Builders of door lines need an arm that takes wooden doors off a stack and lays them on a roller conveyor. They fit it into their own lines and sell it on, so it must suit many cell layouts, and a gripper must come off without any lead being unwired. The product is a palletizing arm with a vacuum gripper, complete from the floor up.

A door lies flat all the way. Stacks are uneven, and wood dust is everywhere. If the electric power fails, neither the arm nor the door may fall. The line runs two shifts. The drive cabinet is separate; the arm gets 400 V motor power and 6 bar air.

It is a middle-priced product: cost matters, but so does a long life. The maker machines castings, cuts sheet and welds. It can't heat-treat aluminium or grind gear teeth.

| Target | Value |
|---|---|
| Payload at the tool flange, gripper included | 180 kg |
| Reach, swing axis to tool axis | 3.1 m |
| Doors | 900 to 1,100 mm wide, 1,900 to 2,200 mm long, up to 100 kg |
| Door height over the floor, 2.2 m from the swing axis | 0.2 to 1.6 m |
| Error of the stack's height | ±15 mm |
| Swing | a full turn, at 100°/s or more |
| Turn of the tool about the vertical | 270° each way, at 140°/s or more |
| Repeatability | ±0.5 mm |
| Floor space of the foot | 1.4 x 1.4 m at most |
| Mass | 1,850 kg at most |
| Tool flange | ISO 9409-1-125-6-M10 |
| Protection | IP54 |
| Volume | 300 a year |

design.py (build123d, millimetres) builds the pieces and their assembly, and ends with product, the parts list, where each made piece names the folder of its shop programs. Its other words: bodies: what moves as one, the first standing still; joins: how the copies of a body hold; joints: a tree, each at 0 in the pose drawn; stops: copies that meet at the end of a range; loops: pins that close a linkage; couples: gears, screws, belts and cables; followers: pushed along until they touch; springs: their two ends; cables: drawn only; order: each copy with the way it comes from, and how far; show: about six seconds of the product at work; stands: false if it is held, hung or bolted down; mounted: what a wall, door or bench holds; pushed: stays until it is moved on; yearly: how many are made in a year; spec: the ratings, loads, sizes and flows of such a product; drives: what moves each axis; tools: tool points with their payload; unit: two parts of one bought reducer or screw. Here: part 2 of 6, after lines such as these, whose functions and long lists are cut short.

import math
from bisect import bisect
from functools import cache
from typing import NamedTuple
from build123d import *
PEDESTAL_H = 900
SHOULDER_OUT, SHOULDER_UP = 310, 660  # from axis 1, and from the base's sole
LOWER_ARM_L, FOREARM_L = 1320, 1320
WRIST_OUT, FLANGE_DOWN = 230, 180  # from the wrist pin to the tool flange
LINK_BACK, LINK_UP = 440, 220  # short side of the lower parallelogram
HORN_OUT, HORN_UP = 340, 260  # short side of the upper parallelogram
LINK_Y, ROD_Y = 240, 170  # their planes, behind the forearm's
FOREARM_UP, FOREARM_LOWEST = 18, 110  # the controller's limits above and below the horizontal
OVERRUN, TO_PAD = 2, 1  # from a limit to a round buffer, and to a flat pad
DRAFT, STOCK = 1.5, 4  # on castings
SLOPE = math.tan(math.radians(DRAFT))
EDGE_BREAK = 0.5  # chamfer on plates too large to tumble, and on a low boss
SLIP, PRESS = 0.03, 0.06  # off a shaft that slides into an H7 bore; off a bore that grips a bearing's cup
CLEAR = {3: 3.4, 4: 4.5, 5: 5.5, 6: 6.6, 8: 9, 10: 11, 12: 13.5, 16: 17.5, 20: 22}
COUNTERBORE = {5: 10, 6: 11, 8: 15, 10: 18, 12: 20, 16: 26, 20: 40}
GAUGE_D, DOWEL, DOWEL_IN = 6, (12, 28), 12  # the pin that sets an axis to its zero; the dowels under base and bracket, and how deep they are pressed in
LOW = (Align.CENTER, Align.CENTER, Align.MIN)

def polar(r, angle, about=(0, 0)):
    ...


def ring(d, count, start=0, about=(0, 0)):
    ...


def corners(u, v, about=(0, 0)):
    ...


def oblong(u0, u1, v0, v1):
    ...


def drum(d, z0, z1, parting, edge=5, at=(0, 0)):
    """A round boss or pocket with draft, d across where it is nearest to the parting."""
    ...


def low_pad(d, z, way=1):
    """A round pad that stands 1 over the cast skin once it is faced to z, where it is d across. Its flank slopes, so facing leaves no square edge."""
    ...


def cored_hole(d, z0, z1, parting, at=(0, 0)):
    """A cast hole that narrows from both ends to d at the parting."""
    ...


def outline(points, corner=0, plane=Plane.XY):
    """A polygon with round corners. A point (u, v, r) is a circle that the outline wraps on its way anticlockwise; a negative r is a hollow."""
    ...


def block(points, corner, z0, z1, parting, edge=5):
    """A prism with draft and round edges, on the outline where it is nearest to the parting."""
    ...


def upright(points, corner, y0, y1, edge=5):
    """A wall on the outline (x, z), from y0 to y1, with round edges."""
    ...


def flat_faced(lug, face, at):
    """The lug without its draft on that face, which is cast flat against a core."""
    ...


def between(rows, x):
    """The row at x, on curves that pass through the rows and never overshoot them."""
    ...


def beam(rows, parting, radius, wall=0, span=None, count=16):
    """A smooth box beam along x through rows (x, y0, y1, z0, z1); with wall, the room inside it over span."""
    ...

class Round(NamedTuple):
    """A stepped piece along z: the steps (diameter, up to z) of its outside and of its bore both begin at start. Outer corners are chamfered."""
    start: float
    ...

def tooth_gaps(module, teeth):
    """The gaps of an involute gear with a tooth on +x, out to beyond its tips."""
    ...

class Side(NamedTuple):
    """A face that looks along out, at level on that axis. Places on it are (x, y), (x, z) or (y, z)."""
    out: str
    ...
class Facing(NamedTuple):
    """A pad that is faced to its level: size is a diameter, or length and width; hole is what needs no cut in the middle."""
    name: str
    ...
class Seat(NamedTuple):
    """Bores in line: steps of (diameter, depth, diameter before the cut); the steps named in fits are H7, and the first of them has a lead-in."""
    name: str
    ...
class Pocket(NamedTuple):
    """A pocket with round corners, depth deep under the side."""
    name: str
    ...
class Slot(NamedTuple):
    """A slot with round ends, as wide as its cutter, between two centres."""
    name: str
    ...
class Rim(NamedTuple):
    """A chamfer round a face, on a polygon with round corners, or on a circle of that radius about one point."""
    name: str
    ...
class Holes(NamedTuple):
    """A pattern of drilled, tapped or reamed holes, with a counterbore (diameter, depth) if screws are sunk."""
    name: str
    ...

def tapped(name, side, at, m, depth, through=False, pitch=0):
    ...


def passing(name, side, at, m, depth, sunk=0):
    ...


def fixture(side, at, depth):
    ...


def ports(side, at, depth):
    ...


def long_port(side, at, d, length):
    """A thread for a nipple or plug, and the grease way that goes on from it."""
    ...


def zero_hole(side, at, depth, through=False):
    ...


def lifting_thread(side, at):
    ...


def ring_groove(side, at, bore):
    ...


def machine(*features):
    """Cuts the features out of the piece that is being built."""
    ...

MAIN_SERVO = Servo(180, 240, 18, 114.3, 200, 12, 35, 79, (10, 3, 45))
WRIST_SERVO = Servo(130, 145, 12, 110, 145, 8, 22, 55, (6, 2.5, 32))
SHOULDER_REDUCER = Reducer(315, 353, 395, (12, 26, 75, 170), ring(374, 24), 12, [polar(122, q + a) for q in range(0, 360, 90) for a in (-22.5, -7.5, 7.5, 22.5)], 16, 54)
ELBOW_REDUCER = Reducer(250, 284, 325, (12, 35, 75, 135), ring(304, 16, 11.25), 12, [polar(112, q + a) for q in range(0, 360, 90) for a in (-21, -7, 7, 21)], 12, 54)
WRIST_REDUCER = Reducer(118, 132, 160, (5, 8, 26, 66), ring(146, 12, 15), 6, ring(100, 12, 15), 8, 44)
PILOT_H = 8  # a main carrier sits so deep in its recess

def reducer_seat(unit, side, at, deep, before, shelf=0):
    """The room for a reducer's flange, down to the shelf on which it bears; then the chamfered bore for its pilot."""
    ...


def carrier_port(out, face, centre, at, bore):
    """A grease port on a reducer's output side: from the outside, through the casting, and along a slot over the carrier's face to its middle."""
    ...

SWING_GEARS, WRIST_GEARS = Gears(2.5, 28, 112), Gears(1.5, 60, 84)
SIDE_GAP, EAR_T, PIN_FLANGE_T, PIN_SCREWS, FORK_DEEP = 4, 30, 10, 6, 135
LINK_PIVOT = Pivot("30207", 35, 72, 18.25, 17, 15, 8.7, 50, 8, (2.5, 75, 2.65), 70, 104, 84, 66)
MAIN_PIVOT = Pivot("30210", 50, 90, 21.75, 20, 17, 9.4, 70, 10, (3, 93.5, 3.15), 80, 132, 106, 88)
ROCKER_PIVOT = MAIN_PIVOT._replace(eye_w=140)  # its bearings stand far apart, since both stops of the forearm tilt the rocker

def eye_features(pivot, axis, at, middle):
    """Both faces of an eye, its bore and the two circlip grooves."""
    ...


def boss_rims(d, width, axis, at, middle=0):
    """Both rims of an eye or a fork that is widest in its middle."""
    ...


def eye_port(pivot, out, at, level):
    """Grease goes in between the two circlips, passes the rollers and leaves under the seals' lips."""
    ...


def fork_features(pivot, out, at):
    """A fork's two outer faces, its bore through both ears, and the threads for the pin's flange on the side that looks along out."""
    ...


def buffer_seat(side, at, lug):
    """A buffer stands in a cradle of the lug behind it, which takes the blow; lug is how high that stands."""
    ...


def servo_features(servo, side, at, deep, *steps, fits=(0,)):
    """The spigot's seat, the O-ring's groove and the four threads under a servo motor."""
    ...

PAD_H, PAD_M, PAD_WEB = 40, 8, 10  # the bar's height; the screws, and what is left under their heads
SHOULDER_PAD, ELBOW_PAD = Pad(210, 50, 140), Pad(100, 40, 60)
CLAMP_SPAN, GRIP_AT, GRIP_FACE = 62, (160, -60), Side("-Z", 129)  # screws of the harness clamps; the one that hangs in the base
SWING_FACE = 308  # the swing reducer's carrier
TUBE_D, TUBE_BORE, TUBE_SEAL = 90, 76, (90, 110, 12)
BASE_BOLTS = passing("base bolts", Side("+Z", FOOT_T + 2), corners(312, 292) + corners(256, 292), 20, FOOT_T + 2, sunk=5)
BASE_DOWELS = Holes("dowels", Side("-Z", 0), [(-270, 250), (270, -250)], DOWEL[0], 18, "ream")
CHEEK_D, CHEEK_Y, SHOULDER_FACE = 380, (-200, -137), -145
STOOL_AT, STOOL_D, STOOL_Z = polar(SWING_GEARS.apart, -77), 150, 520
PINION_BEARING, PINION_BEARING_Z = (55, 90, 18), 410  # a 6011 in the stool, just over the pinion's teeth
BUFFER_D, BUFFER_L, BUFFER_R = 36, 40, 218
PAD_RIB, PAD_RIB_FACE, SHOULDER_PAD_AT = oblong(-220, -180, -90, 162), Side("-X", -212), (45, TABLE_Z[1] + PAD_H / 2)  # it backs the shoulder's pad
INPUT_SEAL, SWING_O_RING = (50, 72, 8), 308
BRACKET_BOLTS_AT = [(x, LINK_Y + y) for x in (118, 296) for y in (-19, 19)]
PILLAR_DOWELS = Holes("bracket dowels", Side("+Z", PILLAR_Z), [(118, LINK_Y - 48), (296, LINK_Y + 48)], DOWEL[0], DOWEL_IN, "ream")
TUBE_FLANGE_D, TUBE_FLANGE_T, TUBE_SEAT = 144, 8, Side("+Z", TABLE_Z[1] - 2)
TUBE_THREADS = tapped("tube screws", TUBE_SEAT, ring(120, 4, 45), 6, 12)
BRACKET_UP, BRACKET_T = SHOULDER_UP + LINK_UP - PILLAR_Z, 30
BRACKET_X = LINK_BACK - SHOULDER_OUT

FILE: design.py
BRACKET_FLANK = [(-58, -STOCK), (202, -STOCK), (172, BRACKET_T + 2, 30), (0, BRACKET_UP, LINK_PIVOT.eye_d / 2)]
BRACKET_PANEL = [(-26, 52), (146, 52), (34, 160), (-26, 150)]  # sunk in both flanks
BRACKET_BOLTS = passing("bracket screws", Side("+Z", BRACKET_T), [(x - BRACKET_X, y - LINK_Y) for x, y in BRACKET_BOLTS_AT], 16, BRACKET_T, sunk=3)
BRACKET_FIXTURE = fixture(Side("-Y", -LINK_PIVOT.over / 2), [(0, 76), (108, 70), (10, 130)], LINK_PIVOT.over)
BRACKET_DOWELS = BASE_DOWELS._replace(at=[(x - BRACKET_X, y - LINK_Y) for x, y in PILLAR_DOWELS.at])
BRACKET_FEATURES = [Facing("sole", Side("-Z", 0), (72, 0), (280, 160)), BRACKET_BOLTS, BRACKET_DOWELS, *fork_features(LINK_PIVOT, "-Y", (0, BRACKET_UP)), BRACKET_FIXTURE]


def bracket_gap():
    half = LINK_PIVOT.gap / 2
    with BuildPart() as gap:
        extrude(outline(oblong(-half, half, BRACKET_T, 320), 4, Plane.YZ.offset(-90)), 330, dir=(1, 0, 0))
        with Locations((62, 0, 0)):
            Box(22, 100, 120, align=LOW, mode=Mode.SUBTRACT)  # the rib between the ears
        with Locations(Side("+Y", 0).place((0, BRACKET_UP))):
            add(fork_hole(0))
    return gap.part


@cache
def link_bracket_casting():
    half = LINK_PIVOT.over / 2
    with BuildPart() as casting:
        with Locations(Side("-Y", 0).place()):
            add(block(BRACKET_FLANK, 10, 1 - half, half - 1, 0, 4))
            add([block(BRACKET_PANEL, 12, way * half - 13, way * half + 13, way * 2 * half, 5) for way in (-1, 1)], mode=Mode.SUBTRACT)
            with Locations((0, BRACKET_UP)):
                add([low_pad(LINK_PIVOT.flange + 8, way * half, way) for way in (-1, 1)])
        add(bracket_gap(), mode=Mode.SUBTRACT)
    return casting.part


def make_link_bracket():
    with BuildPart() as bracket:
        add(link_bracket_casting())
        machine(*BRACKET_FEATURES)
    return bracket.part


# ================================================================ lower arm: ductile iron; x from shoulder to elbow, y to the rear, z along the axes
ARM_Z, ARM_PARTING, ARM_WALL = (105, 265), 144, 13
ARM_ROWS = [(60, -160, 160, 105, 262), (230, -146, 134, 105, 262), (450, -140, 122, 105, 262), (640, -138, 122, 105, 258),
            (980, -136, 130, 105, 194), (1130, -132, 146, 105, 192), (1270, -134, 160, 105, 192)]
BARREL_D, BARREL_FRONT, BARREL_FLOOR = 416, SHOULDER_FACE + SHOULDER_REDUCER.depths[2], 35  # the reducer's flange carries its outline on to the cheek
STOP_LUG, LUG_CORNER, LUG_ROOT, LUG_FACE = oblong(170, 243, -50, 76), 14, 126, Side("-Z", -112)
HEAD_D, HEAD_Z, ELBOW_FACE, AXLE_FACE = 356, (97, 195), 105, 183
HEAD_AT, HEAD_WEB, AXLE_PILOT, AXLE_BOSS_D = (LOWER_ARM_L, 0), 150, 70, 168
ROD_RELIEF = [polar(r, angle, HEAD_AT) for r, angle in ((110, -104), (260, -104), (260, -52), (260, 0), (110, 0), (120, -52))]  # here the head has no rim, so the upper rod passes over it
WINDOW, WINDOW_LID, NEAR_WINDOW_X, FAR_WINDOW_X = (96, 58), (144, 92), 720, 400
HUB_HATCH_D, HUB_LID_D = 230, 290
HUB_ROOF = ARM_Z[1] - ARM_WALL - STOCK  # under the lid's pad it steps up by the stock, so the wall is cast even
HUB_WINDOW_ANGLE = -72
BUFFER_ANGLES, BUFFER_FACE = (22.5, -98), Side("-Z", -60)
ARM_BUFFERS = [polar(BUFFER_R, angle) for angle in BUFFER_ANGLES]
FRONT_LUG = [(-56, -165), (-56, -238), (0, -244), (0, -165)]  # along the barrel; its flat face lies on the turntable's pad just past the forward limit
FRONT_LUG_FACE = Side("-X", round(-SHOULDER_OUT - PAD_RIB_FACE.level + SHOULDER_PAD.thick))
ELBOW_LUG = oblong(1032, 1102, 18, 44)
LUG_SLOT = Slot("slot in the lug", LUG_FACE, [(221, -26), (221, 12)], 12, 10)
FITTING, FITTING_T, FITTING_SCREWS, PLUG_WAY = (104, 72), 6, (44, 28), (84, 54)  # the conduit's split flanges; the window under them passes an M40 plug
EXIT_AT, EXIT_FACE, HEAD_CLAMP_AT, HEAD_CLAMP_FACE = (1075, 150), Side("+Y", 150), (1300, 147), Side("+Y", 180)  # pads on the rear flank
ELBOW_ZERO_AT, SHOULDER_ZERO_AT = (205, -33), (-146, 73)  # in forearm and rocker; they meet the head's holes with the lower arm upright and the forearm level
ZERO_EAR_AT, ZERO_RIM_AT = ((LOWER_ARM_L + y, -x) for x, y in (ELBOW_ZERO_AT, SHOULDER_ZERO_AT))
ZERO_EAR, ZERO_EAR_Z = [(*ZERO_EAR_AT, 16), (1335, -150), (1245, -140)], (104, HEAD_WEB)
BARREL_MOUTH, ARM_BACK = Side("-Z", BARREL_FRONT), Side("+Z", ARM_Z[1])
NEAR_LID_FACE, FAR_LID_FACE = Side("-Z", ARM_Z[0] + 2), Side("+Z", ARM_ROWS[2][4] - 2)
LID_SCREWS = [(-59, 0), (59, 0)]
SHOULDER_CASE_THREADS = tapped("case screws", BARREL_MOUTH, SHOULDER_REDUCER.case_screws, 12, 24)
ELBOW_CARRIER_BOLTS = passing("carrier screws", Side("+Z", HEAD_WEB), [(x + LOWER_ARM_L, y) for x, y in ELBOW_REDUCER.carrier_screws], 12, HEAD_WEB - ELBOW_FACE, sunk=2)
AXLE_THREADS = tapped("axle screws", Side("+Z", AXLE_FACE), ring(116, 6, 0, HEAD_AT), 10, 20)
HUB_LID_THREADS = tapped("lid screws", ARM_BACK, ring(266, 6, 30), 6, ARM_WALL, True)
NEAR_LID_THREADS = tapped("lid screws", NEAR_LID_FACE, [(NEAR_WINDOW_X + x, y) for x, y in LID_SCREWS], 5, ARM_WALL - 2, True)
FAR_LID_THREADS = tapped("lid screws", FAR_LID_FACE, [(FAR_WINDOW_X + x, y) for x, y in LID_SCREWS], 5, ARM_WALL - 2, True)
ARM_BUFFER_THREADS = tapped("buffer screws", BUFFER_FACE, ARM_BUFFERS, 12, 24)
SHOULDER_DRAIN = long_port(Side("-X", -205), (0, 24), 6, 36)  # in the barrel's underside: the grease from the cheek's nipple has passed the reducer
ELBOW_O_RING, ELBOW_DRAIN = 195, carrier_port(Side("+Z", HEAD_WEB), Side("-Z", ELBOW_FACE), HEAD_AT, polar(90, 225, HEAD_AT), AXLE_PILOT)  # the same for the forearm's nipple
BARREL_FIXTURE = tapped("plugged holes", Side("+Z", BARREL_FLOOR + 20), [(0, 80), (0, -80)], 8, 20, True, 1)  # they hold the barrel on the machine, and are then plugged for good
EXIT_THREADS = tapped("fitting screws", EXIT_FACE, corners(*FITTING_SCREWS, EXIT_AT), 5, 12)
HEAD_CLAMP_THREADS = tapped("clamp screws", HEAD_CLAMP_FACE, ring(CLAMP_SPAN, 2, 90, HEAD_CLAMP_AT), 6, 14)
ARM_SIDE_HOLES = [*SHOULDER_DRAIN, EXIT_THREADS, HEAD_CLAMP_THREADS, lifting_thread(Side("+X", LOWER_ARM_L + HEAD_D / 2), (0, 126))]
ARM_ZEROS = [zero_hole(Side("-Z", ZERO_EAR_Z[0]), ZERO_EAR_AT, ZERO_EAR_Z[1] - ZERO_EAR_Z[0], True), zero_hole(Side("+Z", HEAD_Z[1]), ZERO_RIM_AT, 14)]
ARM_FIXTURE = fixture(Side("+Z", HEAD_WEB), ring(272, 4, 45, HEAD_AT), HEAD_WEB - HEAD_Z[0])
ARM_RIMS = [*[Rim("barrel's rim", BARREL_MOUTH, [(0, 0)], BARREL_D / 2, ARM_PARTING - BARREL_FRONT, span) for span in ((26, 259), (283, 342))],
            Rim("lug's rim", LUG_FACE, STOP_LUG, LUG_CORNER, LUG_ROOT - LUG_FACE.level), Rim("boss's rim", Side("+Z", AXLE_FACE), [HEAD_AT], AXLE_BOSS_D / 2, AXLE_FACE - HEAD_WEB + 5)]
LOWER_ARM_FEATURES = [
    Facing("stop lug", LUG_FACE, (218, 13), (64, 136)), Facing("back lug", LUG_FACE, (0, -222), (72, 64)), Facing("barrel", BARREL_MOUTH, (0, 0), BARREL_D - 10, 340),
    reducer_seat(SHOULDER_REDUCER, BARREL_MOUTH, (0, 0), 25, SHOULDER_REDUCER.case - 12),
    SHOULDER_CASE_THREADS, *[buffer_seat(BUFFER_FACE, at, BUFFER_FACE.level - LUG_FACE.level) for at in ARM_BUFFERS], ARM_BUFFER_THREADS,
    Pocket("lid recess", NEAR_LID_FACE, (NEAR_WINDOW_X, 0), (WINDOW_LID[0] + 2, WINDOW_LID[1] + 2), 46, 0), NEAR_LID_THREADS,
    Seat("carrier recess", Side("-Z", HEAD_Z[0]), HEAD_AT, [(ELBOW_REDUCER.carrier, PILOT_H, 56)], (0,), 0), ring_groove(Side("-Z", ELBOW_FACE), HEAD_AT, ELBOW_O_RING), *ELBOW_DRAIN,
    Facing("hub", ARM_BACK, (0, 0), HUB_LID_D + 20, 220), HUB_LID_THREADS, BARREL_FIXTURE, LUG_SLOT, *ARM_SIDE_HOLES, *ARM_ZEROS,
    Pocket("lid recess", FAR_LID_FACE, (FAR_WINDOW_X, 0), (WINDOW_LID[0] + 2, WINDOW_LID[1] + 2), 46, 0), FAR_LID_THREADS,
    Seat("axle seat", Side("+Z", AXLE_FACE), HEAD_AT, [(AXLE_PILOT, AXLE_FACE - ELBOW_FACE + 1, 56)], (0,)), Facing("axle boss", Side("+Z", AXLE_FACE), HEAD_AT, 180),
    ring_groove(Side("+Z", AXLE_FACE), HEAD_AT, 80), AXLE_THREADS, ELBOW_CARRIER_BOLTS, ARM_FIXTURE, *ARM_RIMS]


def flank_pad(face, at, half):
    """A pad on the rear flank."""
    x, z = at
    return flat_faced(block(oblong(x - half, x + half, face.level - 45, face.level + 12), 8, z - 41, z + 41, ARM_PARTING, 3), face, at)


@cache
def lower_arm_skin():
    with BuildPart() as skin:
        add(beam(ARM_ROWS, ARM_PARTING, 22))
        add(drum(BARREL_D, BARREL_FRONT - STOCK, ARM_Z[1] - 1, ARM_PARTING, 6))
        add(low_pad(HUB_LID_D + 10, ARM_Z[1]))
        add(drum(HEAD_D, *HEAD_Z, ARM_PARTING, 6, HEAD_AT))
        add(block(STOP_LUG, LUG_CORNER, LUG_FACE.level - STOCK, LUG_ROOT, ARM_PARTING, 2))
        add(block([(150, 40), (240, 40), (222, 108), (150, 108)], 18, BUFFER_FACE.level - 2, 118, ARM_PARTING, 2))
        add(flat_faced(block(FRONT_LUG, 8, BUFFER_FACE.level - 2, ARM_PARTING + 8, ARM_PARTING, 2), FRONT_LUG_FACE, (-BUFFER_R, SHOULDER_PAD_AT[0])))
        with Locations(Rot(0, 0, BUFFER_ANGLES[1])):
            add(block([(170, 4), (242, 4), (232, 58), (170, 58)], 12, LUG_FACE.level - STOCK, ARM_PARTING + 6, ARM_PARTING, 3))  # backs the buffer
        add(block(ELBOW_LUG, 8, 72, 112, ARM_PARTING, 4))
        add(block(ZERO_EAR, 6, *ZERO_EAR_Z, ARM_PARTING, 3))
        add([flank_pad(EXIT_FACE, EXIT_AT, FITTING[0] / 2 + 6), flank_pad(HEAD_CLAMP_FACE, HEAD_CLAMP_AT, 22)])
        add(drum(BARREL_D - 4, LUG_FACE.level - 10, BARREL_FRONT - STOCK + 1, -200, 0), mode=Mode.SUBTRACT)
        add(drum(SHOULDER_REDUCER.case - 6, BARREL_FRONT - 10, BARREL_FLOOR, -200, 6), mode=Mode.SUBTRACT)
        add(drum(304, HEAD_WEB, HEAD_Z[1] + 5, 300, 8, HEAD_AT), mode=Mode.SUBTRACT)
        add(block(ROD_RELIEF, 0, HEAD_WEB, HEAD_Z[1] + 5, 300, 0), mode=Mode.SUBTRACT)
        add(drum(AXLE_BOSS_D, HEAD_WEB - 5, AXLE_FACE + STOCK, 0, 0, HEAD_AT))
        add([cored_hole(58, HEAD_Z[0] - 5, AXLE_FACE + 10, ARM_PARTING, HEAD_AT), drum(ELBOW_REDUCER.carrier - 8, HEAD_Z[0] - 5, ELBOW_FACE - STOCK, 0, 0, HEAD_AT)], mode=Mode.SUBTRACT)
    return skin.part


def window(x, z0, z1):
    return block(corners(WINDOW[0] / 2, WINDOW[1] / 2, (x, 0)), 28, z0, z1, ARM_PARTING, 0)


@cache
def lower_arm_room():
    """The hollow of hub and beam, with its windows and cable ways: one core."""
    with BuildPart() as room:
        add(beam(ARM_ROWS, ARM_PARTING, 12, ARM_WALL, (100, 1125)))
        add(drum(BARREL_D - 40, BARREL_FLOOR + 20, HUB_ROOF, ARM_PARTING, 12))
        add(low_pad(HUB_LID_D + 10, HUB_ROOF))
        add(drum(HUB_HATCH_D, 200, ARM_Z[1] + 50, ARM_PARTING, 0))
        add([block(oblong(190, 229, -36, 36), 10, -28, 135, ARM_PARTING, 6), block([(184, 20), (226, 20), (211, 92), (168, 92)], 10, -22, 140, ARM_PARTING, 6),
             block([(150, -39), (212, -39), (200, 95), (130, 95)], 10, BARREL_FLOOR + 23, ARM_PARTING, ARM_PARTING, 6)])  # in the lugs
        add(window(NEAR_WINDOW_X, 60, 130))
        add(window(FAR_WINDOW_X, 200, 310))
        with Locations(Rot(0, 0, HUB_WINDOW_ANGLE - 90)):
            add(upright(corners(29, 38, (0, 175)), 28, 150, 250, 0))
        add(upright(corners(PLUG_WAY[0] / 2, PLUG_WAY[1] / 2, EXIT_AT), PLUG_WAY[1] / 2 - 1, EXIT_FACE.level - 50, EXIT_FACE.level + 20, 0))  # the harness leaves here
    return room.part


@cache
def lower_arm_casting():
    with BuildPart() as casting:
        add(lower_arm_skin())
        add(lower_arm_room(), mode=Mode.SUBTRACT)
    return casting.part


def make_lower_arm():
    with BuildPart() as arm:
        add(lower_arm_casting())
        machine(*LOWER_ARM_FEATURES)
    return arm.part


# ================================================================ forearm: cast aluminium, T6; x from elbow to wrist, y up, z along the axes
FOREARM_ROWS = [(40, -168, 168, -55, 55), (190, -122, 158, -55, 55), (330, -88, 146, -55, 55), (520, -67, 128, -53, 53), (900, -40, 95, -47, 47),
                (1100, -42, 74, -42, 42), (1300, -54, 54, -37, 37)]
FOREARM_WALL, WRIST_AT = 11, (FOREARM_L, 0)
RING_D, RING_Z, DISH_D, ELBOW_MOTOR_FACE = 372, (-104, 92), 320, -75  # the hub at the elbow
RING_SHELF, RING_FLOOR = ELBOW_FACE - ELBOW_REDUCER.depths[2], -40
NAME_PAD, NAME_PAD_Z = oblong(520, 670, 0, 80), -55  # raised on the near flank
FOREARM_VENTS, VENT_D = [(300, 30), (560, 30), (820, 28), (1090, 12)], 52  # core holes in the far wall
FOREARM_BUFFERS, FOREARM_BUFFER_FACE = [polar(235, -18), polar(235, -177)], Side("+Z", 58)
TAIL_FACE, ELBOW_PAD_AT = Side("+Y", 65), (-270, 76)  # the tail also carries the pad that ends the forearm's way down
TAIL = [(-326, TAIL_FACE.level + 5), (-326, 30), (-258, -2), (-160, -2), (-160, TAIL_FACE.level + 5)]
TAIL_ROOM = [(-310, 52), (-310, 38), (-254, 12), (-188, 12), (-188, 52)]  # it is cored out under the pad and the buffer
BACKINGS, BACKING_TOP = [[(174, -44), (248, -68), (259, -32), (178, -6)], TAIL], RING_Z[1] + STOCK  # the lugs behind the buffers
ELBOW_PAD_SEAT = Slot("pad seat", Side("+Z", BACKING_TOP), [(ELBOW_PAD_AT[0] + way * (ELBOW_PAD.length / 2 + 4), TAIL_FACE.level + 10) for way in (-1, 1)], 20, PAD_H)
ELBOW_PAD_THREADS = ELBOW_PAD.threads(TAIL_FACE, ELBOW_PAD_AT)
HORN_R, DEAD_CENTRE = math.hypot(HORN_OUT, HORN_UP), math.degrees(math.atan2(HORN_UP, HORN_OUT))  # with the forearm raised so far, the upper parallelogram would fold flat
ROD_BUFFER = polar(HORN_R, DEAD_CENTRE - FOREARM_UP - OVERRUN - math.degrees((LINK_PIVOT.eye_d + BUFFER_D) / 2 / HORN_R))
ROD_BUFFER_FACE, ROD_BACKING_TOP = Side("+Z", 97), 129
ROD_BUFFER_THREAD = tapped("rod buffer screw", ROD_BUFFER_FACE, [ROD_BUFFER], 12, 26)
CLAMPS_AT, CLAMP_FACE = [(290, -26), (775, 30)], Side("-Z", -58)  # of the harness's distributor and clamp
RING_MOUTH, DISH = Side("+Z", RING_Z[1]), Side("-Z", ELBOW_MOTOR_FACE)
ELBOW_CASE_THREADS = tapped("case screws", Side("+Z", RING_SHELF), ELBOW_REDUCER.case_screws, 12, 34)
FOREARM_BUFFER_THREADS = tapped("buffer screws", FOREARM_BUFFER_FACE, FOREARM_BUFFERS, 12, 26)
CLAMP_THREADS = tapped("clamp screws", CLAMP_FACE, [(x, y + way * CLAMP_SPAN / 2) for x, y in CLAMPS_AT for way in (-1, 1)], 6, 23, True)
ELBOW_NIPPLE = ports(Side("-Z", ELBOW_MOTOR_FACE - 1), [(0, 122)], RING_FLOOR - ELBOW_MOTOR_FACE + 1)
FOREARM_FIXTURE = [fixture(Side("-Z", -56), FOREARM_VENTS[::3], 28), fixture(Side("+Z", FOREARM_BUFFER_FACE.level + 2), [(-203, -12)], 69)]
ELBOW_MOTOR_SEAT = servo_features(MAIN_SERVO, DISH, (0, 0), 24, (INPUT_SEAL[1], 22, 48), (60, RING_FLOOR - ELBOW_MOTOR_FACE + 1, 48))
FOREARM_PORT = eye_port(MAIN_PIVOT, "-Y", WRIST_AT, -MAIN_PIVOT.eye_d / 2)
FOREARM_SIDE_HOLES = [*FOREARM_PORT, lifting_thread(Side("+Y", RING_D / 2), (0, -35))]
FOREARM_RIMS = [*[Rim("ring's rim", RING_MOUTH, [(0, 0)], RING_D / 2, RING_Z[1], span) for span in ((8, 148), (196, 334))],
                *[rim._replace(width=EDGE_BREAK) for rim in boss_rims(MAIN_PIVOT.eye_d, MAIN_PIVOT.eye_w, "Z", WRIST_AT)]]
FOREARM_FEATURES = [
    Facing("ring", RING_MOUTH, (0, 0), RING_D + 4, 310),
    reducer_seat(ELBOW_REDUCER, RING_MOUTH, (0, 0), 25, ELBOW_REDUCER.case - 12, RING_Z[1] - RING_SHELF),
    ELBOW_CASE_THREADS, *[buffer_seat(FOREARM_BUFFER_FACE, at, BACKING_TOP - FOREARM_BUFFER_FACE.level) for at in FOREARM_BUFFERS], FOREARM_BUFFER_THREADS,
    buffer_seat(ROD_BUFFER_FACE, ROD_BUFFER, ROD_BACKING_TOP - ROD_BUFFER_FACE.level), ROD_BUFFER_THREAD, zero_hole(Side("+Z", BACKING_TOP), ELBOW_ZERO_AT, 14),
    *eye_features(MAIN_PIVOT, "Z", WRIST_AT, 0), *FOREARM_SIDE_HOLES,
    Pocket("motor face", DISH, (0, 0), (188, 188), 16, 0), *ELBOW_MOTOR_SEAT, ELBOW_NIPPLE, ELBOW_PAD_SEAT, ELBOW_PAD_THREADS,
    *[Facing("clamp pad", CLAMP_FACE, at, (44, 92)) for at in CLAMPS_AT], CLAMP_THREADS, *FOREARM_FIXTURE, *FOREARM_RIMS]


@cache
def forearm_skin():
    with BuildPart() as skin:
        add(beam(FOREARM_ROWS, 0, 18))
        add(drum(RING_D, RING_Z[0], RING_Z[1] + STOCK, 0, 6))
        add(drum(MAIN_PIVOT.eye_d, -MAIN_PIVOT.eye_w / 2 - STOCK, MAIN_PIVOT.eye_w / 2 + STOCK, 0, 3, WRIST_AT))
        add(block(oblong(-262, -160, -37, 13), 20, -8, FOREARM_BUFFER_FACE.level + 2, 0, 3))
        add(drum(50, 40, FOREARM_BUFFER_FACE.level + 2, 0, 2, FOREARM_BUFFERS[0]))
        add([block(points, 8, low, BACKING_TOP, 0, 3) for points, low in zip(BACKINGS, (45, -6))])
        with Locations(ROD_BUFFER):
            add([block(oblong(-23, 23, -48, 23), 16, 45, ROD_BUFFER_FACE.level + 2, 0, 2), block(oblong(-21, 21, -46, -8), 15, ROD_BUFFER_FACE.level - 4, ROD_BACKING_TOP, 0, 3)])
        add([block(corners(18, 42, at), 10, CLAMP_FACE.level - 3, -40, 0, 2) for at in CLAMPS_AT])
        add(block(NAME_PAD, 6, NAME_PAD_Z, -46, 0, 1))
        add([drum(DISH_D, RING_Z[0] - 5, ELBOW_MOTOR_FACE - 1, -200, 10), cored_eye(MAIN_PIVOT, WRIST_AT, 0, 0)], mode=Mode.SUBTRACT)
        add(block(corners(92, 92), 16, ELBOW_MOTOR_FACE - 3, ELBOW_MOTOR_FACE + 5, 0, 0))
    return skin.part


@cache
def forearm_room():
    with BuildPart() as room:
        add(beam(FOREARM_ROWS, 0, 9, FOREARM_WALL, (90, 1280)))
        add([drum(RING_D, -60, 60, 0, 0), drum(MAIN_PIVOT.eye_d - 4, -60, 60, 0, 0, WRIST_AT), drum(50, 18, 70, 70, 4, FOREARM_BUFFERS[0])], mode=Mode.SUBTRACT)
        add(block(corners(8, 50, (ROD_BUFFER[0], 42)), 6, -60, 60, 0, 0), mode=Mode.SUBTRACT)  # a rib from wall to wall under the rod's buffer
        for at in FOREARM_VENTS:
            add(drum(VENT_D, 10, 95, 0, 0, at))
    return room.part


@cache
def ring_room():
    with BuildPart() as room:
        add(drum(ELBOW_REDUCER.flange - 2, RING_SHELF + STOCK, RING_Z[1] + 50, 200, 3))
        add(drum(ELBOW_REDUCER.case - 6, RING_FLOOR, RING_SHELF + 10, 200, 6))
        add(drum(48, -130, 0, 0, 0))
    return room.part


def tail_room():
    return block(TAIL_ROOM, 7, -40, FOREARM_BUFFER_FACE.level, 0, 4)


@cache
def forearm_casting():
    with BuildPart() as casting:
        add(forearm_skin())
        add([forearm_room(), ring_room(), tail_room()], mode=Mode.SUBTRACT)
    return casting.part


def cored_eye(pivot, at, middle, parting):
    return cored_hole(pivot.outside - 14, middle - pivot.eye_w / 2 - 10, middle + pivot.eye_w / 2 + 10, parting, at)


def make_forearm():
    with BuildPart() as arm:
        add(forearm_casting())
        machine(*FOREARM_FEATURES)
    return arm.part


# ================================================================ bowed link and upper rod; x from pin to pin, z along the pins
LINK_ROWS = [(10, -42, 44, -30, 30), (110, -20, 64, -30, 30), (350, 40, 128, -29, 29), (560, 80, 176, -29, 29), (680, 84, 184, -29, 29), (800, 72, 168, -29, 29),
             (1020, 22, 110, -30, 30), (1110, 3, 85, -44, 44), (1200, -19, 59, -63, 63), (1310, -40, 42, -67, 67)]
LINK_PANELS, PANEL_W, LINK_WEB = [(130, 365, 610), (690, 850, 1010)], 56, 16  # sunk in both flanks
ROD_HALF = [(10, -31, 31, -67, 67), (120, -29, 29, -63, 63), (210, -29, 29, -36, 36), (300, -29, 29, -18, 18)]
ROD_ROWS = ROD_HALF + [(FOREARM_L - x, *rest) for x, *rest in reversed(ROD_HALF)]
ROD_PANELS, ROD_PANEL_W, ROD_WEB = [(325, 525), (555, 765), (795, 995)], 36, 26  # sunk in both flanks
LINK_PORT = eye_port(LINK_PIVOT, "+Y", (0, 0), LINK_PIVOT.eye_d / 2)
LINK_FIXTURE = fixture(Side("+Z", 38), [(x, round(sum(between(LINK_ROWS, x)[1:3]) / 2)) for x in (84, 250, 650, 850, 1060)], 76)
LINK_BOSS = (28, 33)  # round the first of these holes: diameter, height over the middle
ROD_FIXTURE = fixture(Side("+Z", 22), [(x, 0) for x in (310, 540, FOREARM_L - 540, FOREARM_L - 310)], 44)

BOWED_LINK_FEATURES = [*eye_features(LINK_PIVOT, "Z", (0, 0), 0), *fork_features(LINK_PIVOT, "+Z", (LOWER_ARM_L, 0)), *LINK_PORT, LINK_FIXTURE,
                       *boss_rims(LINK_PIVOT.eye_d, LINK_PIVOT.eye_w, "Z", (0, 0)), *boss_rims(LINK_PIVOT.eye_d, LINK_PIVOT.over, "Z", (LOWER_ARM_L, 0))]
UPPER_ROD_FEATURES = [*[f for x in (0, FOREARM_L) for f in fork_features(LINK_PIVOT, "+Z", (x, 0)) + boss_rims(LINK_PIVOT.eye_d, LINK_PIVOT.over, "Z", (x, 0))], ROD_FIXTURE]


def fork_gap(x, way):
    """The cored gap of a fork at x, whose root lies that way."""
    half = LINK_PIVOT.gap / 2
    return upright(oblong(x - way * 90, x + way * FORK_DEEP, -half, half), 14, -100, 110, 0)


def fork_ears(x):
    half = LINK_PIVOT.over / 2 + STOCK
    return drum(LINK_PIVOT.eye_d, -half, half, 0, 4, (x, 0))


def fork_hole(x):
    return cored_hole(LINK_PIVOT.land - 14, -LINK_PIVOT.over, LINK_PIVOT.over, 0, (x, 0))


@cache
def bowed_link_casting():
    with BuildPart() as casting:
        add(beam(LINK_ROWS, 0, 9, count=20))
        add(drum(LINK_PIVOT.eye_d, -LINK_PIVOT.eye_w / 2 - STOCK, LINK_PIVOT.eye_w / 2 + STOCK, 0, 3))
        add(fork_ears(LOWER_ARM_L))
        add(drum(LINK_BOSS[0], -LINK_BOSS[1], LINK_BOSS[1], 0, 1.5, LINK_FIXTURE.at[0]))
        panels = []
        for stations in LINK_PANELS:
            with BuildSketch(Plane.XY.offset(34), mode=Mode.PRIVATE) as panel:
                with BuildLine(mode=Mode.PRIVATE):
                    spine = ThreePointArc(*[(x, sum(between(LINK_ROWS, x)[1:3]) / 2) for x in stations])
                SlotArc(spine, PANEL_W)
            sunk = extrude(panel.sketch, LINK_WEB / 2 - 34, taper=6, mode=Mode.PRIVATE)
            panels += [sunk, sunk.mirror(Plane.XY)]
        add([*panels, cored_eye(LINK_PIVOT, (0, 0), 0, 0), fork_gap(LOWER_ARM_L, -1), fork_hole(LOWER_ARM_L)], mode=Mode.SUBTRACT)
    return casting.part


def make_bowed_link():
    with BuildPart() as link:
        add(bowed_link_casting())
        machine(*BOWED_LINK_FEATURES)
    return link.part


@cache
def upper_rod_casting():
    with BuildPart() as casting:
        add(beam(ROD_ROWS, 0, 9, count=24))
        add([fork_ears(0), fork_ears(FOREARM_L)])
        panels = [block(oblong(*span, -ROD_PANEL_W / 2, ROD_PANEL_W / 2), 10, ROD_WEB / 2, ROD_WEB, ROD_WEB, 3) for span in ROD_PANELS]
        add([*panels, *[panel.mirror(Plane.XY) for panel in panels]], mode=Mode.SUBTRACT)
        add([fork_gap(0, 1), fork_gap(FOREARM_L, -1), fork_hole(0), fork_hole(FOREARM_L)], mode=Mode.SUBTRACT)
    return casting.part


def make_upper_rod():
    with BuildPart() as rod:
        add(upper_rod_casting())
        machine(*UPPER_ROD_FEATURES)
    return rod.part


# ================================================================ rocker: ductile iron; origin on the elbow's axis, x forward, y up
ROCKER_PARTING, ROCKER_HUB = 207, 275
ROCKER_EYES = [((HORN_OUT, HORN_UP), ROD_Y), ((-LINK_BACK, LINK_UP), LINK_Y)]
ROCKER_FRONT = [(10, -58, 58, 201, 256), (100, -55, 62, 201, 256), (190, -48, 72, 200, 254), (250, -36, 80, 180, 244), (300, -22, 80, 160, 222), (360, -22, 58, 154, 212), (420, -22, 34, 152, 212)]
ROCKER_LUG_Z, ROCKER_LUG_T = 60, 46  # it reaches past the lower arm's head, and the pad on the forearm's tail lands flat on it
ROCKER_REAR = [(10, -58, 58, 201, 256), (200, -48, 48, 201, 246), (340, -41, 27, 201, 246), (480, -32, 32, 201, 256)]  # it arches over the root of the link's fork
ROCKER_FIXTURE = fixture(Side("+Z", 256), [(round(x * share), round(y * share)) for (x, y), _ in ROCKER_EYES for share in (0.26, 0.38, 0.5)], 84)
ROCKER_RELIEFS = [Seat("relief", Side(out, z), at, [(d, 0, 56)], above=above) for out, z, at, d, above in (  # the forks and the axle's flange pass over them
    ("+Z", ROD_Y + LINK_PIVOT.eye_w / 2, ROCKER_EYES[0][0], 250, 20), ("-Z", LINK_Y - LINK_PIVOT.eye_w / 2, ROCKER_EYES[1][0], 270, 10), ("-Z", ROCKER_HUB - ROCKER_PIVOT.eye_w / 2, (0, 0), 160, 10))]
ROCKER_PORTS = [eye_port(ROCKER_PIVOT, "-Y", (0, ROCKER_HUB), -ROCKER_PIVOT.eye_d / 2 - 1.5), *[eye_port(LINK_PIVOT, "+Y", (x, z), y + LINK_PIVOT.eye_d / 2 - 0.5) for (x, y), z in ROCKER_EYES]]
ROCKER_SIDE_HOLES = [holes for port in ROCKER_PORTS for holes in port]
ROCKER_HUB_D = ROCKER_PIVOT.eye_d + 6
ROCKER_RIMS = [rim._replace(rise=abs(rim.side.level - ROCKER_PARTING), span=span) for d, width, (at, z), spans in (  # on a relief, the chamfer ends before the arms
    (ROCKER_HUB_D, ROCKER_PIVOT.eye_w, ((0, 0), ROCKER_HUB), ((), (-142, -28))), (LINK_PIVOT.eye_d, LINK_PIVOT.eye_w, ROCKER_EYES[0], ((-104, 150), ())),
    (LINK_PIVOT.eye_d, LINK_PIVOT.eye_w, ROCKER_EYES[1], ((), (25, 282)))) for rim, span in zip(boss_rims(d, width, "Z", at, z), spans)]
ROCKER_FEATURES = [*ROCKER_RELIEFS, *ROCKER_RIMS, *ROCKER_SIDE_HOLES, zero_hole(Side("+Z", 250), SHOULDER_ZERO_AT, 50, True),
                   *eye_features(ROCKER_PIVOT, "Z", (0, 0), ROCKER_HUB), *[f for at, z in ROCKER_EYES for f in eye_features(LINK_PIVOT, "Z", at, z)], ROCKER_FIXTURE]


def rocker_lug():
    """It stands over the pad's face when the forearm has sunk just past its limit."""
    face, half = TAIL_FACE.level + ELBOW_PAD.thick - SLOPE * (ROCKER_PARTING - BACKING_TOP), ELBOW_PAD.length / 2 + 8
    lug = block(oblong(ELBOW_PAD_AT[0] - half, ELBOW_PAD_AT[0] + half, face, face + ROCKER_LUG_T), 6, ROCKER_LUG_Z, ROCKER_PARTING + 5, ROCKER_PARTING, 2)
    return Rot(0, 0, -FOREARM_LOWEST - TO_PAD) * lug


@cache
def rocker_casting():
    with BuildPart() as casting:
        add(drum(ROCKER_HUB_D, ROCKER_HUB - ROCKER_PIVOT.eye_w / 2 - STOCK, ROCKER_HUB + ROCKER_PIVOT.eye_w / 2 + STOCK, ROCKER_PARTING, 3))
        for (at, z), rows in zip(ROCKER_EYES, (ROCKER_FRONT, ROCKER_REAR)):
            with Locations(Rot(0, 0, math.degrees(math.atan2(at[1], at[0])))):
                add(beam(rows, ROCKER_PARTING, 4))
            add(drum(LINK_PIVOT.eye_d, z - LINK_PIVOT.eye_w / 2 - STOCK, z + LINK_PIVOT.eye_w / 2 + STOCK, ROCKER_PARTING, 0, at))
        add(rocker_lug())
        add([cored_eye(ROCKER_PIVOT, (0, 0), ROCKER_HUB, ROCKER_PARTING), *[cored_eye(LINK_PIVOT, at, z, ROCKER_PARTING) for at, z in ROCKER_EYES]], mode=Mode.SUBTRACT)
    return casting.part


def make_rocker():
    with BuildPart() as rocker:
        add(rocker_casting())
        machine(*ROCKER_FEATURES)
    return rocker.part


# ================================================================ wrist housing: cast aluminium, T6; origin on the wrist pin, z up, forward is -x
TOOL_AT, MOTOR4_AT = (-WRIST_OUT, 0), (-WRIST_OUT, -WRIST_GEARS.apart)
WRIST_FACE = -152  # the wrist reducer's carrier
WRIST_SHELF = WRIST_FACE + WRIST_REDUCER.depths[2]
DECK_Z, WRIST_PARTING, MOTOR4_Z, WHEEL4_ROOF, PINION4_FLOOR = (-60, -18), -30, 22, -32, -71
DECK = [(-306, -186), (-104, -186), (-104, 84), (-150, 210), (-354, 210), (-354, 100), (-332, -60)]
WRIST_EAR = [(-160, -56), (-88, -86, -30), (0, 0, 70), (-160, -21)]
HORN = [(-346, -40), (-170, -40), (-70, 230, -215), (-296, HORN_UP), (-346, HORN_UP)]
HORN_T = 52
HORN_RIB = [(84, -30), (160, -30), (160, 130), (140, 130)]
WRIST_UNDER, MOTOR4_FACE, DECK_TOP = Side("-Z", WRIST_SHELF), Side("+Z", MOTOR4_Z), Side("+Z", DECK_Z[1])
WRIST_CLAMP_AT = (-122, -138)
WRIST_TUBE_D, WRIST_TUBE_FLANGE, WRIST_TUBE_SEAT = 28, (62, 6), Side("+Z", DECK_Z[1] - 1)  # the tool's lead and hose go down through axis 4
WRIST_TUBE_THREADS = tapped("tube screws", WRIST_TUBE_SEAT, ring(50, 3, 90, TOOL_AT), 5, 8)
WRIST_CASE_THREADS = tapped("case screws", WRIST_UNDER, [(x - WRIST_OUT, y) for x, y in WRIST_REDUCER.case_screws], 6, 19)
WRIST_NIPPLE = ports(DECK_TOP, [(-WRIST_OUT + 30, 34)], DECK_Z[1] - WHEEL4_ROOF)  # the grease leaves below the reducer, by the tool flange
HORN_PORT = eye_port(LINK_PIVOT, "+X", (ROD_Y, HORN_UP), LINK_PIVOT.eye_d / 2 - HORN_OUT)
WRIST_SIDE_HOLES = [*HORN_PORT, zero_hole(Side("+Y", 82), (-WRIST_OUT, WRIST_SHELF + 12), 8)]  # a gauge with two pins joins this hole to the tool flange's
WRIST_CLAMP_THREADS = tapped("clamp screws", DECK_TOP, [(WRIST_CLAMP_AT[0], WRIST_CLAMP_AT[1] + way * CLAMP_SPAN / 2) for way in (-1, 1)], 6, 14)
HOLDER_THREADS = tapped("holder screws", DECK_TOP, [(-318, y) for y in (-16, 16)], 6, 14)
DECK_FLANK = Side("-Y", -184)
SHIELD_THREADS = tapped("shield screws", DECK_FLANK, [(-WRIST_OUT + x, -39) for x in (-20, 20)], 6, 12)
WRIST_MOTOR_SEAT = servo_features(WRIST_SERVO, MOTOR4_FACE, MOTOR4_AT, 18, (100, MOTOR4_Z - PINION4_FLOOR, 84))
DECK_FIXTURE = fixture(DECK_TOP, [(-330, 70), (-200, 115), (-270, 115), (-150, 112), (-146, -140), (-130, 10)], DECK_Z[1] - DECK_Z[0])
HORN_FIXTURE = fixture(Side("+Y", ROD_Y + HORN_T / 2), [(-316, 170), (-300, 110), (-295, 50), (-240, 50)], HORN_T)
WRIST_BARREL_D, WRIST_BARREL_ROOT = WRIST_REDUCER.flange + 6, DECK_Z[0] + 10
MOTOR4_PAD, MOTOR4_CORNER, MOTOR4_ROOT = corners(67, 67, MOTOR4_AT), 14, WRIST_PARTING + 2
WRIST_RIMS = [Rim("barrel's rim", WRIST_UNDER, [TOOL_AT], WRIST_BARREL_D / 2, WRIST_BARREL_ROOT - WRIST_SHELF), Rim("pad's rim", MOTOR4_FACE, MOTOR4_PAD, MOTOR4_CORNER, MOTOR4_Z - MOTOR4_ROOT),
              *boss_rims(LINK_PIVOT.eye_d, LINK_PIVOT.eye_w, "Y", (-HORN_OUT, HORN_UP), ROD_Y)]
WRIST_FEATURES = [
    Facing("barrel", WRIST_UNDER, TOOL_AT, 176, 116), reducer_seat(WRIST_REDUCER, WRIST_UNDER, TOOL_AT, WHEEL4_ROOF - WRIST_SHELF, 116), WRIST_CASE_THREADS,
    Seat("tube seat", DECK_TOP, TOOL_AT, [(WRIST_TUBE_FLANGE[0] + 2, 1, 0), (WRIST_TUBE_D, DECK_Z[1] - WHEEL4_ROOF + 1, 0)], (1,), 0), ring_groove(WRIST_TUBE_SEAT, TOOL_AT, 32), WRIST_TUBE_THREADS,
    Facing("motor pad", MOTOR4_FACE, MOTOR4_AT, (140, 140)), *WRIST_MOTOR_SEAT, WRIST_NIPPLE, *WRIST_SIDE_HOLES, WRIST_CLAMP_THREADS, HOLDER_THREADS,
    Facing("shield pad", DECK_FLANK, (-205, -39), (230, 66)), SHIELD_THREADS,
    *fork_features(MAIN_PIVOT, "-Y", (0, 0)), *eye_features(LINK_PIVOT, "Y", (-HORN_OUT, HORN_UP), ROD_Y), DECK_FIXTURE, HORN_FIXTURE, *WRIST_RIMS]


@cache
def wrist_room():
    """The room for reducer and gears: one core."""
    return drum(WRIST_REDUCER.case - 8, -170, WHEEL4_ROOF, -170, 0, TOOL_AT).fuse(drum(92, PINION4_FLOOR, 60, 60, 0, MOTOR4_AT))


@cache
def wrist_casting():
    half, gap = MAIN_PIVOT.over / 2, MAIN_PIVOT.gap / 2
    with BuildPart() as casting:
        add(block(DECK, 24, *DECK_Z, WRIST_PARTING, 6))
        add([drum(WRIST_BARREL_D, WRIST_SHELF - STOCK, WRIST_BARREL_ROOT, 0, 0, TOOL_AT), drum(124, PINION4_FLOOR - 10, DECK_Z[0] + 8, 0, 8, MOTOR4_AT)])
        add(block(MOTOR4_PAD, MOTOR4_CORNER, MOTOR4_ROOT, MOTOR4_Z + STOCK, -100, 0))
        add([upright(WRIST_EAR, 0, 1 - half, -gap, 4), upright(WRIST_EAR, 0, gap, half - 1, 4), upright(HORN, 0, ROD_Y - HORN_T / 2, ROD_Y + HORN_T / 2, 8)])
        for way in ("+Y", "-Y"):
            with Locations(Side(way, 0).place((0, 0), -gap - 5)):
                add(low_pad(MAIN_PIVOT.flange + 8, EAR_T - 5))
                Cylinder(MAIN_PIVOT.land / 2 - 7, 3 * EAR_T, mode=Mode.SUBTRACT)
        with Locations(Side("+Y", ROD_Y).place((-HORN_OUT, HORN_UP))):
            add(drum(LINK_PIVOT.eye_d, -LINK_PIVOT.eye_w / 2 - STOCK, LINK_PIVOT.eye_w / 2 + STOCK, 0, 3))
            add(cored_eye(LINK_PIVOT, (0, 0), 0, 0), mode=Mode.SUBTRACT)
        extrude(outline(HORN_RIB, 0, Plane.YZ.offset(-334)), 20, dir=(1, 0, 0))
        add(wrist_room(), mode=Mode.SUBTRACT)
    return casting.part


def make_wrist_housing():
    with BuildPart() as wrist:
        add(wrist_casting())
        machine(*WRIST_FEATURES)
    return wrist.part


# ================================================================ pins of the passive pivots; origin in the middle of the eye, flange on +z
PIN_TAIL, PIN_SCREW = 28, 25  # the journal runs on into the sleeve; length of the M10 that draws the sleeve up
SHIM = (11, 30, 2)
AXLE_TAIL, AXLE_FLANGE = 10, (150, 18)


def pin_shape(pivot):
    return Round(-pivot.cone - PIN_TAIL, [(pivot.bore - SLIP, pivot.cone), (pivot.land - SLIP, pivot.over / 2), (pivot.flange, pivot.over / 2 + PIN_FLANGE_T)])


def pin_thread(shape):
    return tapped("draw screw", Side("-Z", shape.start), [(0, 0)], 10, 20)


def pin_bolts(pivot):
    return passing("pin screws", Side("+Z", pivot.over / 2 + PIN_FLANGE_T), ring(pivot.flange_circle, PIN_SCREWS), 6, PIN_FLANGE_T, sunk=6.5)


def sleeve_shape(pivot, tail=PIN_TAIL):
    """It bears on the lower inner ring, and through the shim on the pin's end."""
    floor = -pivot.cone - tail - SHIM[2]
    return Round(floor - 18, [(pivot.land - SLIP, -pivot.cone)], [(COUNTERBORE[10], floor - 7), (CLEAR[10], floor), (pivot.bore, -pivot.cone)], 0.8)


AXLE_SEAT = ROCKER_HUB - AXLE_FACE
AXLE = Round(-ROCKER_PIVOT.cone - AXLE_TAIL, [(ROCKER_PIVOT.bore - SLIP, ROCKER_PIVOT.cone), (ROCKER_PIVOT.land - SLIP, AXLE_SEAT - AXLE_FLANGE[1]), (AXLE_FLANGE[0], AXLE_SEAT), (AXLE_PILOT - SLIP, AXLE_SEAT + 12)])
AXLE_BOLTS = passing("axle screws", Side("-Z", AXLE_SEAT - AXLE_FLANGE[1]), [(x - LOWER_ARM_L, y) for x, y in AXLE_THREADS.at], 10, AXLE_FLANGE[1], sunk=11)
AXLE_CAP = sleeve_shape(ROCKER_PIVOT, AXLE_TAIL)


def turned_piece(shape, *features):
    with BuildPart() as piece:
        revolve(shape.section(), Axis.Z)
        machine(*features)
    return piece.part


@cache
def make_link_pin():
    return turned_piece(pin_shape(LINK_PIVOT), pin_thread(pin_shape(LINK_PIVOT)), pin_bolts(LINK_PIVOT))


@cache
def make_link_sleeve():
    return turned_piece(sleeve_shape(LINK_PIVOT))


def make_wrist_pin():
    return turned_piece(pin_shape(MAIN_PIVOT), pin_thread(pin_shape(MAIN_PIVOT)), pin_bolts(MAIN_PIVOT))


def make_wrist_sleeve():
    return turned_piece(sleeve_shape(MAIN_PIVOT))


def make_rocker_axle():
    return turned_piece(AXLE, pin_thread(AXLE), AXLE_BOLTS)


def make_axle_cap():
    return turned_piece(AXLE_CAP)


# ================================================================ cable tubes of axes 1 and 4; origin under the flange
TUBE_L, TUBE_SPIGOT, TUBE_COLLAR = 283, 86, (112, 4)  # the collar is turned with the seal's journal, and the loose flange clamps it down
TUBE_TOP = TUBE_COLLAR[1] + TUBE_FLANGE_T
CABLE_TUBE = Round(-TUBE_L, [(TUBE_D - SLIP, 0), TUBE_COLLAR, (TUBE_SPIGOT - 0.4, TUBE_TOP)], [(TUBE_BORE, TUBE_TOP)])
TUBE_FLAT = Slot("flat", Side("+X", TUBE_SPIGOT / 2), [(y, TUBE_COLLAR[1] + 10) for y in (-20, 20)], 20, 2)  # it keys the tube to the flange
WRIST_TUBE = Round(-147, [(WRIST_TUBE_D - SLIP, 0), WRIST_TUBE_FLANGE], [(22, WRIST_TUBE_FLANGE[1])])
WRIST_TUBE_BOLTS = passing("tube screws", Side("+Z", WRIST_TUBE.end), [(x + WRIST_OUT, y) for x, y in WRIST_TUBE_THREADS.at], 5, WRIST_TUBE.end)


def make_wrist_tube():
    return turned_piece(WRIST_TUBE, WRIST_TUBE_BOLTS)


def make_cable_tube():
    return turned_piece(CABLE_TUBE, TUBE_FLAT)


def make_tube_flange():
    with BuildPart() as flange:
        with BuildSketch():
            Circle(TUBE_FLANGE_D / 2)
            Circle(TUBE_SPIGOT / 2, mode=Mode.SUBTRACT)
            with Locations((TUBE_SPIGOT / 2 - TUBE_FLAT.depth + 0.2, 0)):
                Rectangle(5, 40, align=(Align.MIN, Align.CENTER))
            with Locations(*TUBE_THREADS.at):
                Circle(CLEAR[6] / 2, mode=Mode.SUBTRACT)
        extrude(amount=TUBE_FLANGE_T)
    return flange.part


# ================================================================ spur gears; a pinion's origin is on its motor's face, a wheel's on its seat
# The steel is bought quenched and tempered to 30 HRC, and the teeth are hobbed last, on the ground bore and face, so nothing warps. The flanks bear 550 MPa at peak torque.
# Case-hardened teeth would have to be ground
SLEEVE_FLANGE, SLEEVE_PILOT, SLEEVE_BORE, SLEEVE_TOP = 150, 108, 96, 42  # of the swing reducer's input
WRIST_INPUT_D, WRIST_INPUT_SEAT = 44, 86  # the pilot of the wrist reducer's input, and its shoulder behind the carrier's face
SWING_FACE_W, WRIST_FACE_W = 30, 18
KEY_PLAY, KEY_RUN_OUT = 0.3, 5  # over a key; the relief in which a blind keyway ends


def tips(gears, teeth):
    return gears.module * (teeth + 2)


def keyed_bore(servo, head):
    """The bore of a pinion, from the seat of its draw screw's head up to the motor."""
    relief = (servo.shaft + 2 * servo.key[1] + 2, KEY_RUN_OUT - servo.shaft_l)
    return [(COUNTERBORE[servo.screw], -servo.shaft_l - head), (CLEAR[servo.screw], -servo.shaft_l), relief, (servo.shaft, -PINION_GAP)]


PINION_GAP, MAIN_DRAW, WRIST_DRAW = 8, 31, 12  # under the motor's face; metal under the heads of the draw screws
SWING_MESH = SWING_FACE + SLEEVE_TOP - STOOL_Z
SWING_PINION_TEETH = (SWING_MESH - 3, SWING_MESH + SWING_FACE_W + 3)
PINION_SEAT, PINION_CLIP = PINION_BEARING_Z - STOOL_Z, (2, 52, 2.15)  # its bearing's shoulder; DIN 471 thickness, groove diameter, groove width
PINION_GROOVE = PINION_SEAT + PINION_BEARING[2]
SWING_PINION = Round(SWING_PINION_TEETH[0], [(tips(SWING_GEARS, SWING_GEARS.pinion), SWING_PINION_TEETH[1]), (62, PINION_SEAT), (PINION_BEARING[0] + 0.02, PINION_GROOVE),
                                             (PINION_CLIP[1], PINION_GROOVE + PINION_CLIP[2]), (PINION_BEARING[0] - 1, -PINION_GAP)], keyed_bore(MAIN_SERVO, MAIN_DRAW), 0.6)
SWING_WHEEL = Round(0, [(tips(SWING_GEARS, SWING_GEARS.wheel), SWING_FACE_W)], [(SLEEVE_PILOT, 16), (240, SWING_FACE_W)], 0.6)
SWING_WHEEL_BOLTS = passing("wheel screws", Side("+Z", SWING_WHEEL.bore[0][1]), ring(128, 6), 8, SWING_WHEEL.bore[0][1])
WRIST_MESH = WRIST_FACE + WRIST_INPUT_SEAT - MOTOR4_Z
WRIST_PINION_TEETH = (WRIST_MESH - 1, WRIST_MESH + WRIST_FACE_W + 1)
WRIST_PINION = Round(WRIST_PINION_TEETH[0], [(tips(WRIST_GEARS, WRIST_GEARS.pinion), WRIST_PINION_TEETH[1]), (40, -PINION_GAP)], keyed_bore(WRIST_SERVO, WRIST_DRAW), 0.5)
WRIST_WHEEL = Round(0, [(tips(WRIST_GEARS, WRIST_GEARS.wheel), WRIST_FACE_W)], [(WRIST_INPUT_D, WRIST_FACE_W)], 0.5)
WRIST_WHEEL_BOLTS = passing("wheel screws", Side("+Z", WRIST_FACE_W), ring(60, 6), 6, WRIST_FACE_W)


def keyway(shaft, key, z0, z1):
    """A DIN 6885 keyway on +x."""
    return Pos(0, -key[0] / 2, z0) * Solid.make_box(shaft / 2 + key[1] + KEY_PLAY, key[0], z1 - z0)


def gear(shape, module, teeth, span, *cuts):
    with BuildPart() as piece:
        revolve(shape.section(), Axis.Z)
        add(list(cuts), mode=Mode.SUBTRACT)
        extrude([Pos(0, 0, span[0] - 1) * gap for gap in tooth_gaps(module, teeth)], span[1] - span[0] + 2, dir=(0, 0, 1), mode=Mode.SUBTRACT)
    return piece.part


def make_swing_pinion():
    return gear(SWING_PINION, SWING_GEARS.module, SWING_GEARS.pinion, SWING_PINION_TEETH, keyway(MAIN_SERVO.shaft, MAIN_SERVO.key, -MAIN_SERVO.shaft_l, 0))


def make_swing_wheel():
    return gear(SWING_WHEEL, SWING_GEARS.module, SWING_GEARS.wheel, (0, SWING_FACE_W), *SWING_WHEEL_BOLTS.solids())


def make_wrist_pinion():
    return gear(WRIST_PINION, WRIST_GEARS.module, WRIST_GEARS.pinion, WRIST_PINION_TEETH, keyway(WRIST_SERVO.shaft, WRIST_SERVO.key, -WRIST_SERVO.shaft_l, 0))


def make_wrist_wheel():
    return gear(WRIST_WHEEL, WRIST_GEARS.module, WRIST_GEARS.wheel, (0, WRIST_FACE_W), *WRIST_WHEEL_BOLTS.solids())


# ================================================================ pedestal: welded steel; its top is faced and drilled after welding
TOP_PLATE, PLATE_T, PLATE_CORNER = (900, 1000), 20, 6
LEG, LEG_WALL, LEG_R, LEG_AT = 150, 6, 12, (370, 420)
RAIL, RAIL_WALL, RAIL_R, LOW_RAIL_Z = 80, 4, 8, 265
LEG_L, SIDE_RAIL_L, FRONT_RAIL_L = PEDESTAL_H - 2 * PLATE_T, 2 * LEG_AT[1] - LEG, 2 * LEG_AT[0] - LEG
FOOT_PLATE, FOOT_PLATE_AT, ANCHOR_SPAN = 360, (405, 425), 290
GUSSET, GUSSET_T, GUSSET_TOE = (105, 205), 10, 12
TOP_PLATE_BOLTS = passing("base bolts", Side("+Z", PLATE_T), BASE_BOLTS.at, 20, PLATE_T)
BASE_WASHER = (21, 37, 3)  # under the plate, with a nut
TOP_PLATE_DOWELS = Holes("dowels", Side("+Z", PLATE_T), BASE_DOWELS.at, DOWEL[0], DOWEL_IN, "ream")
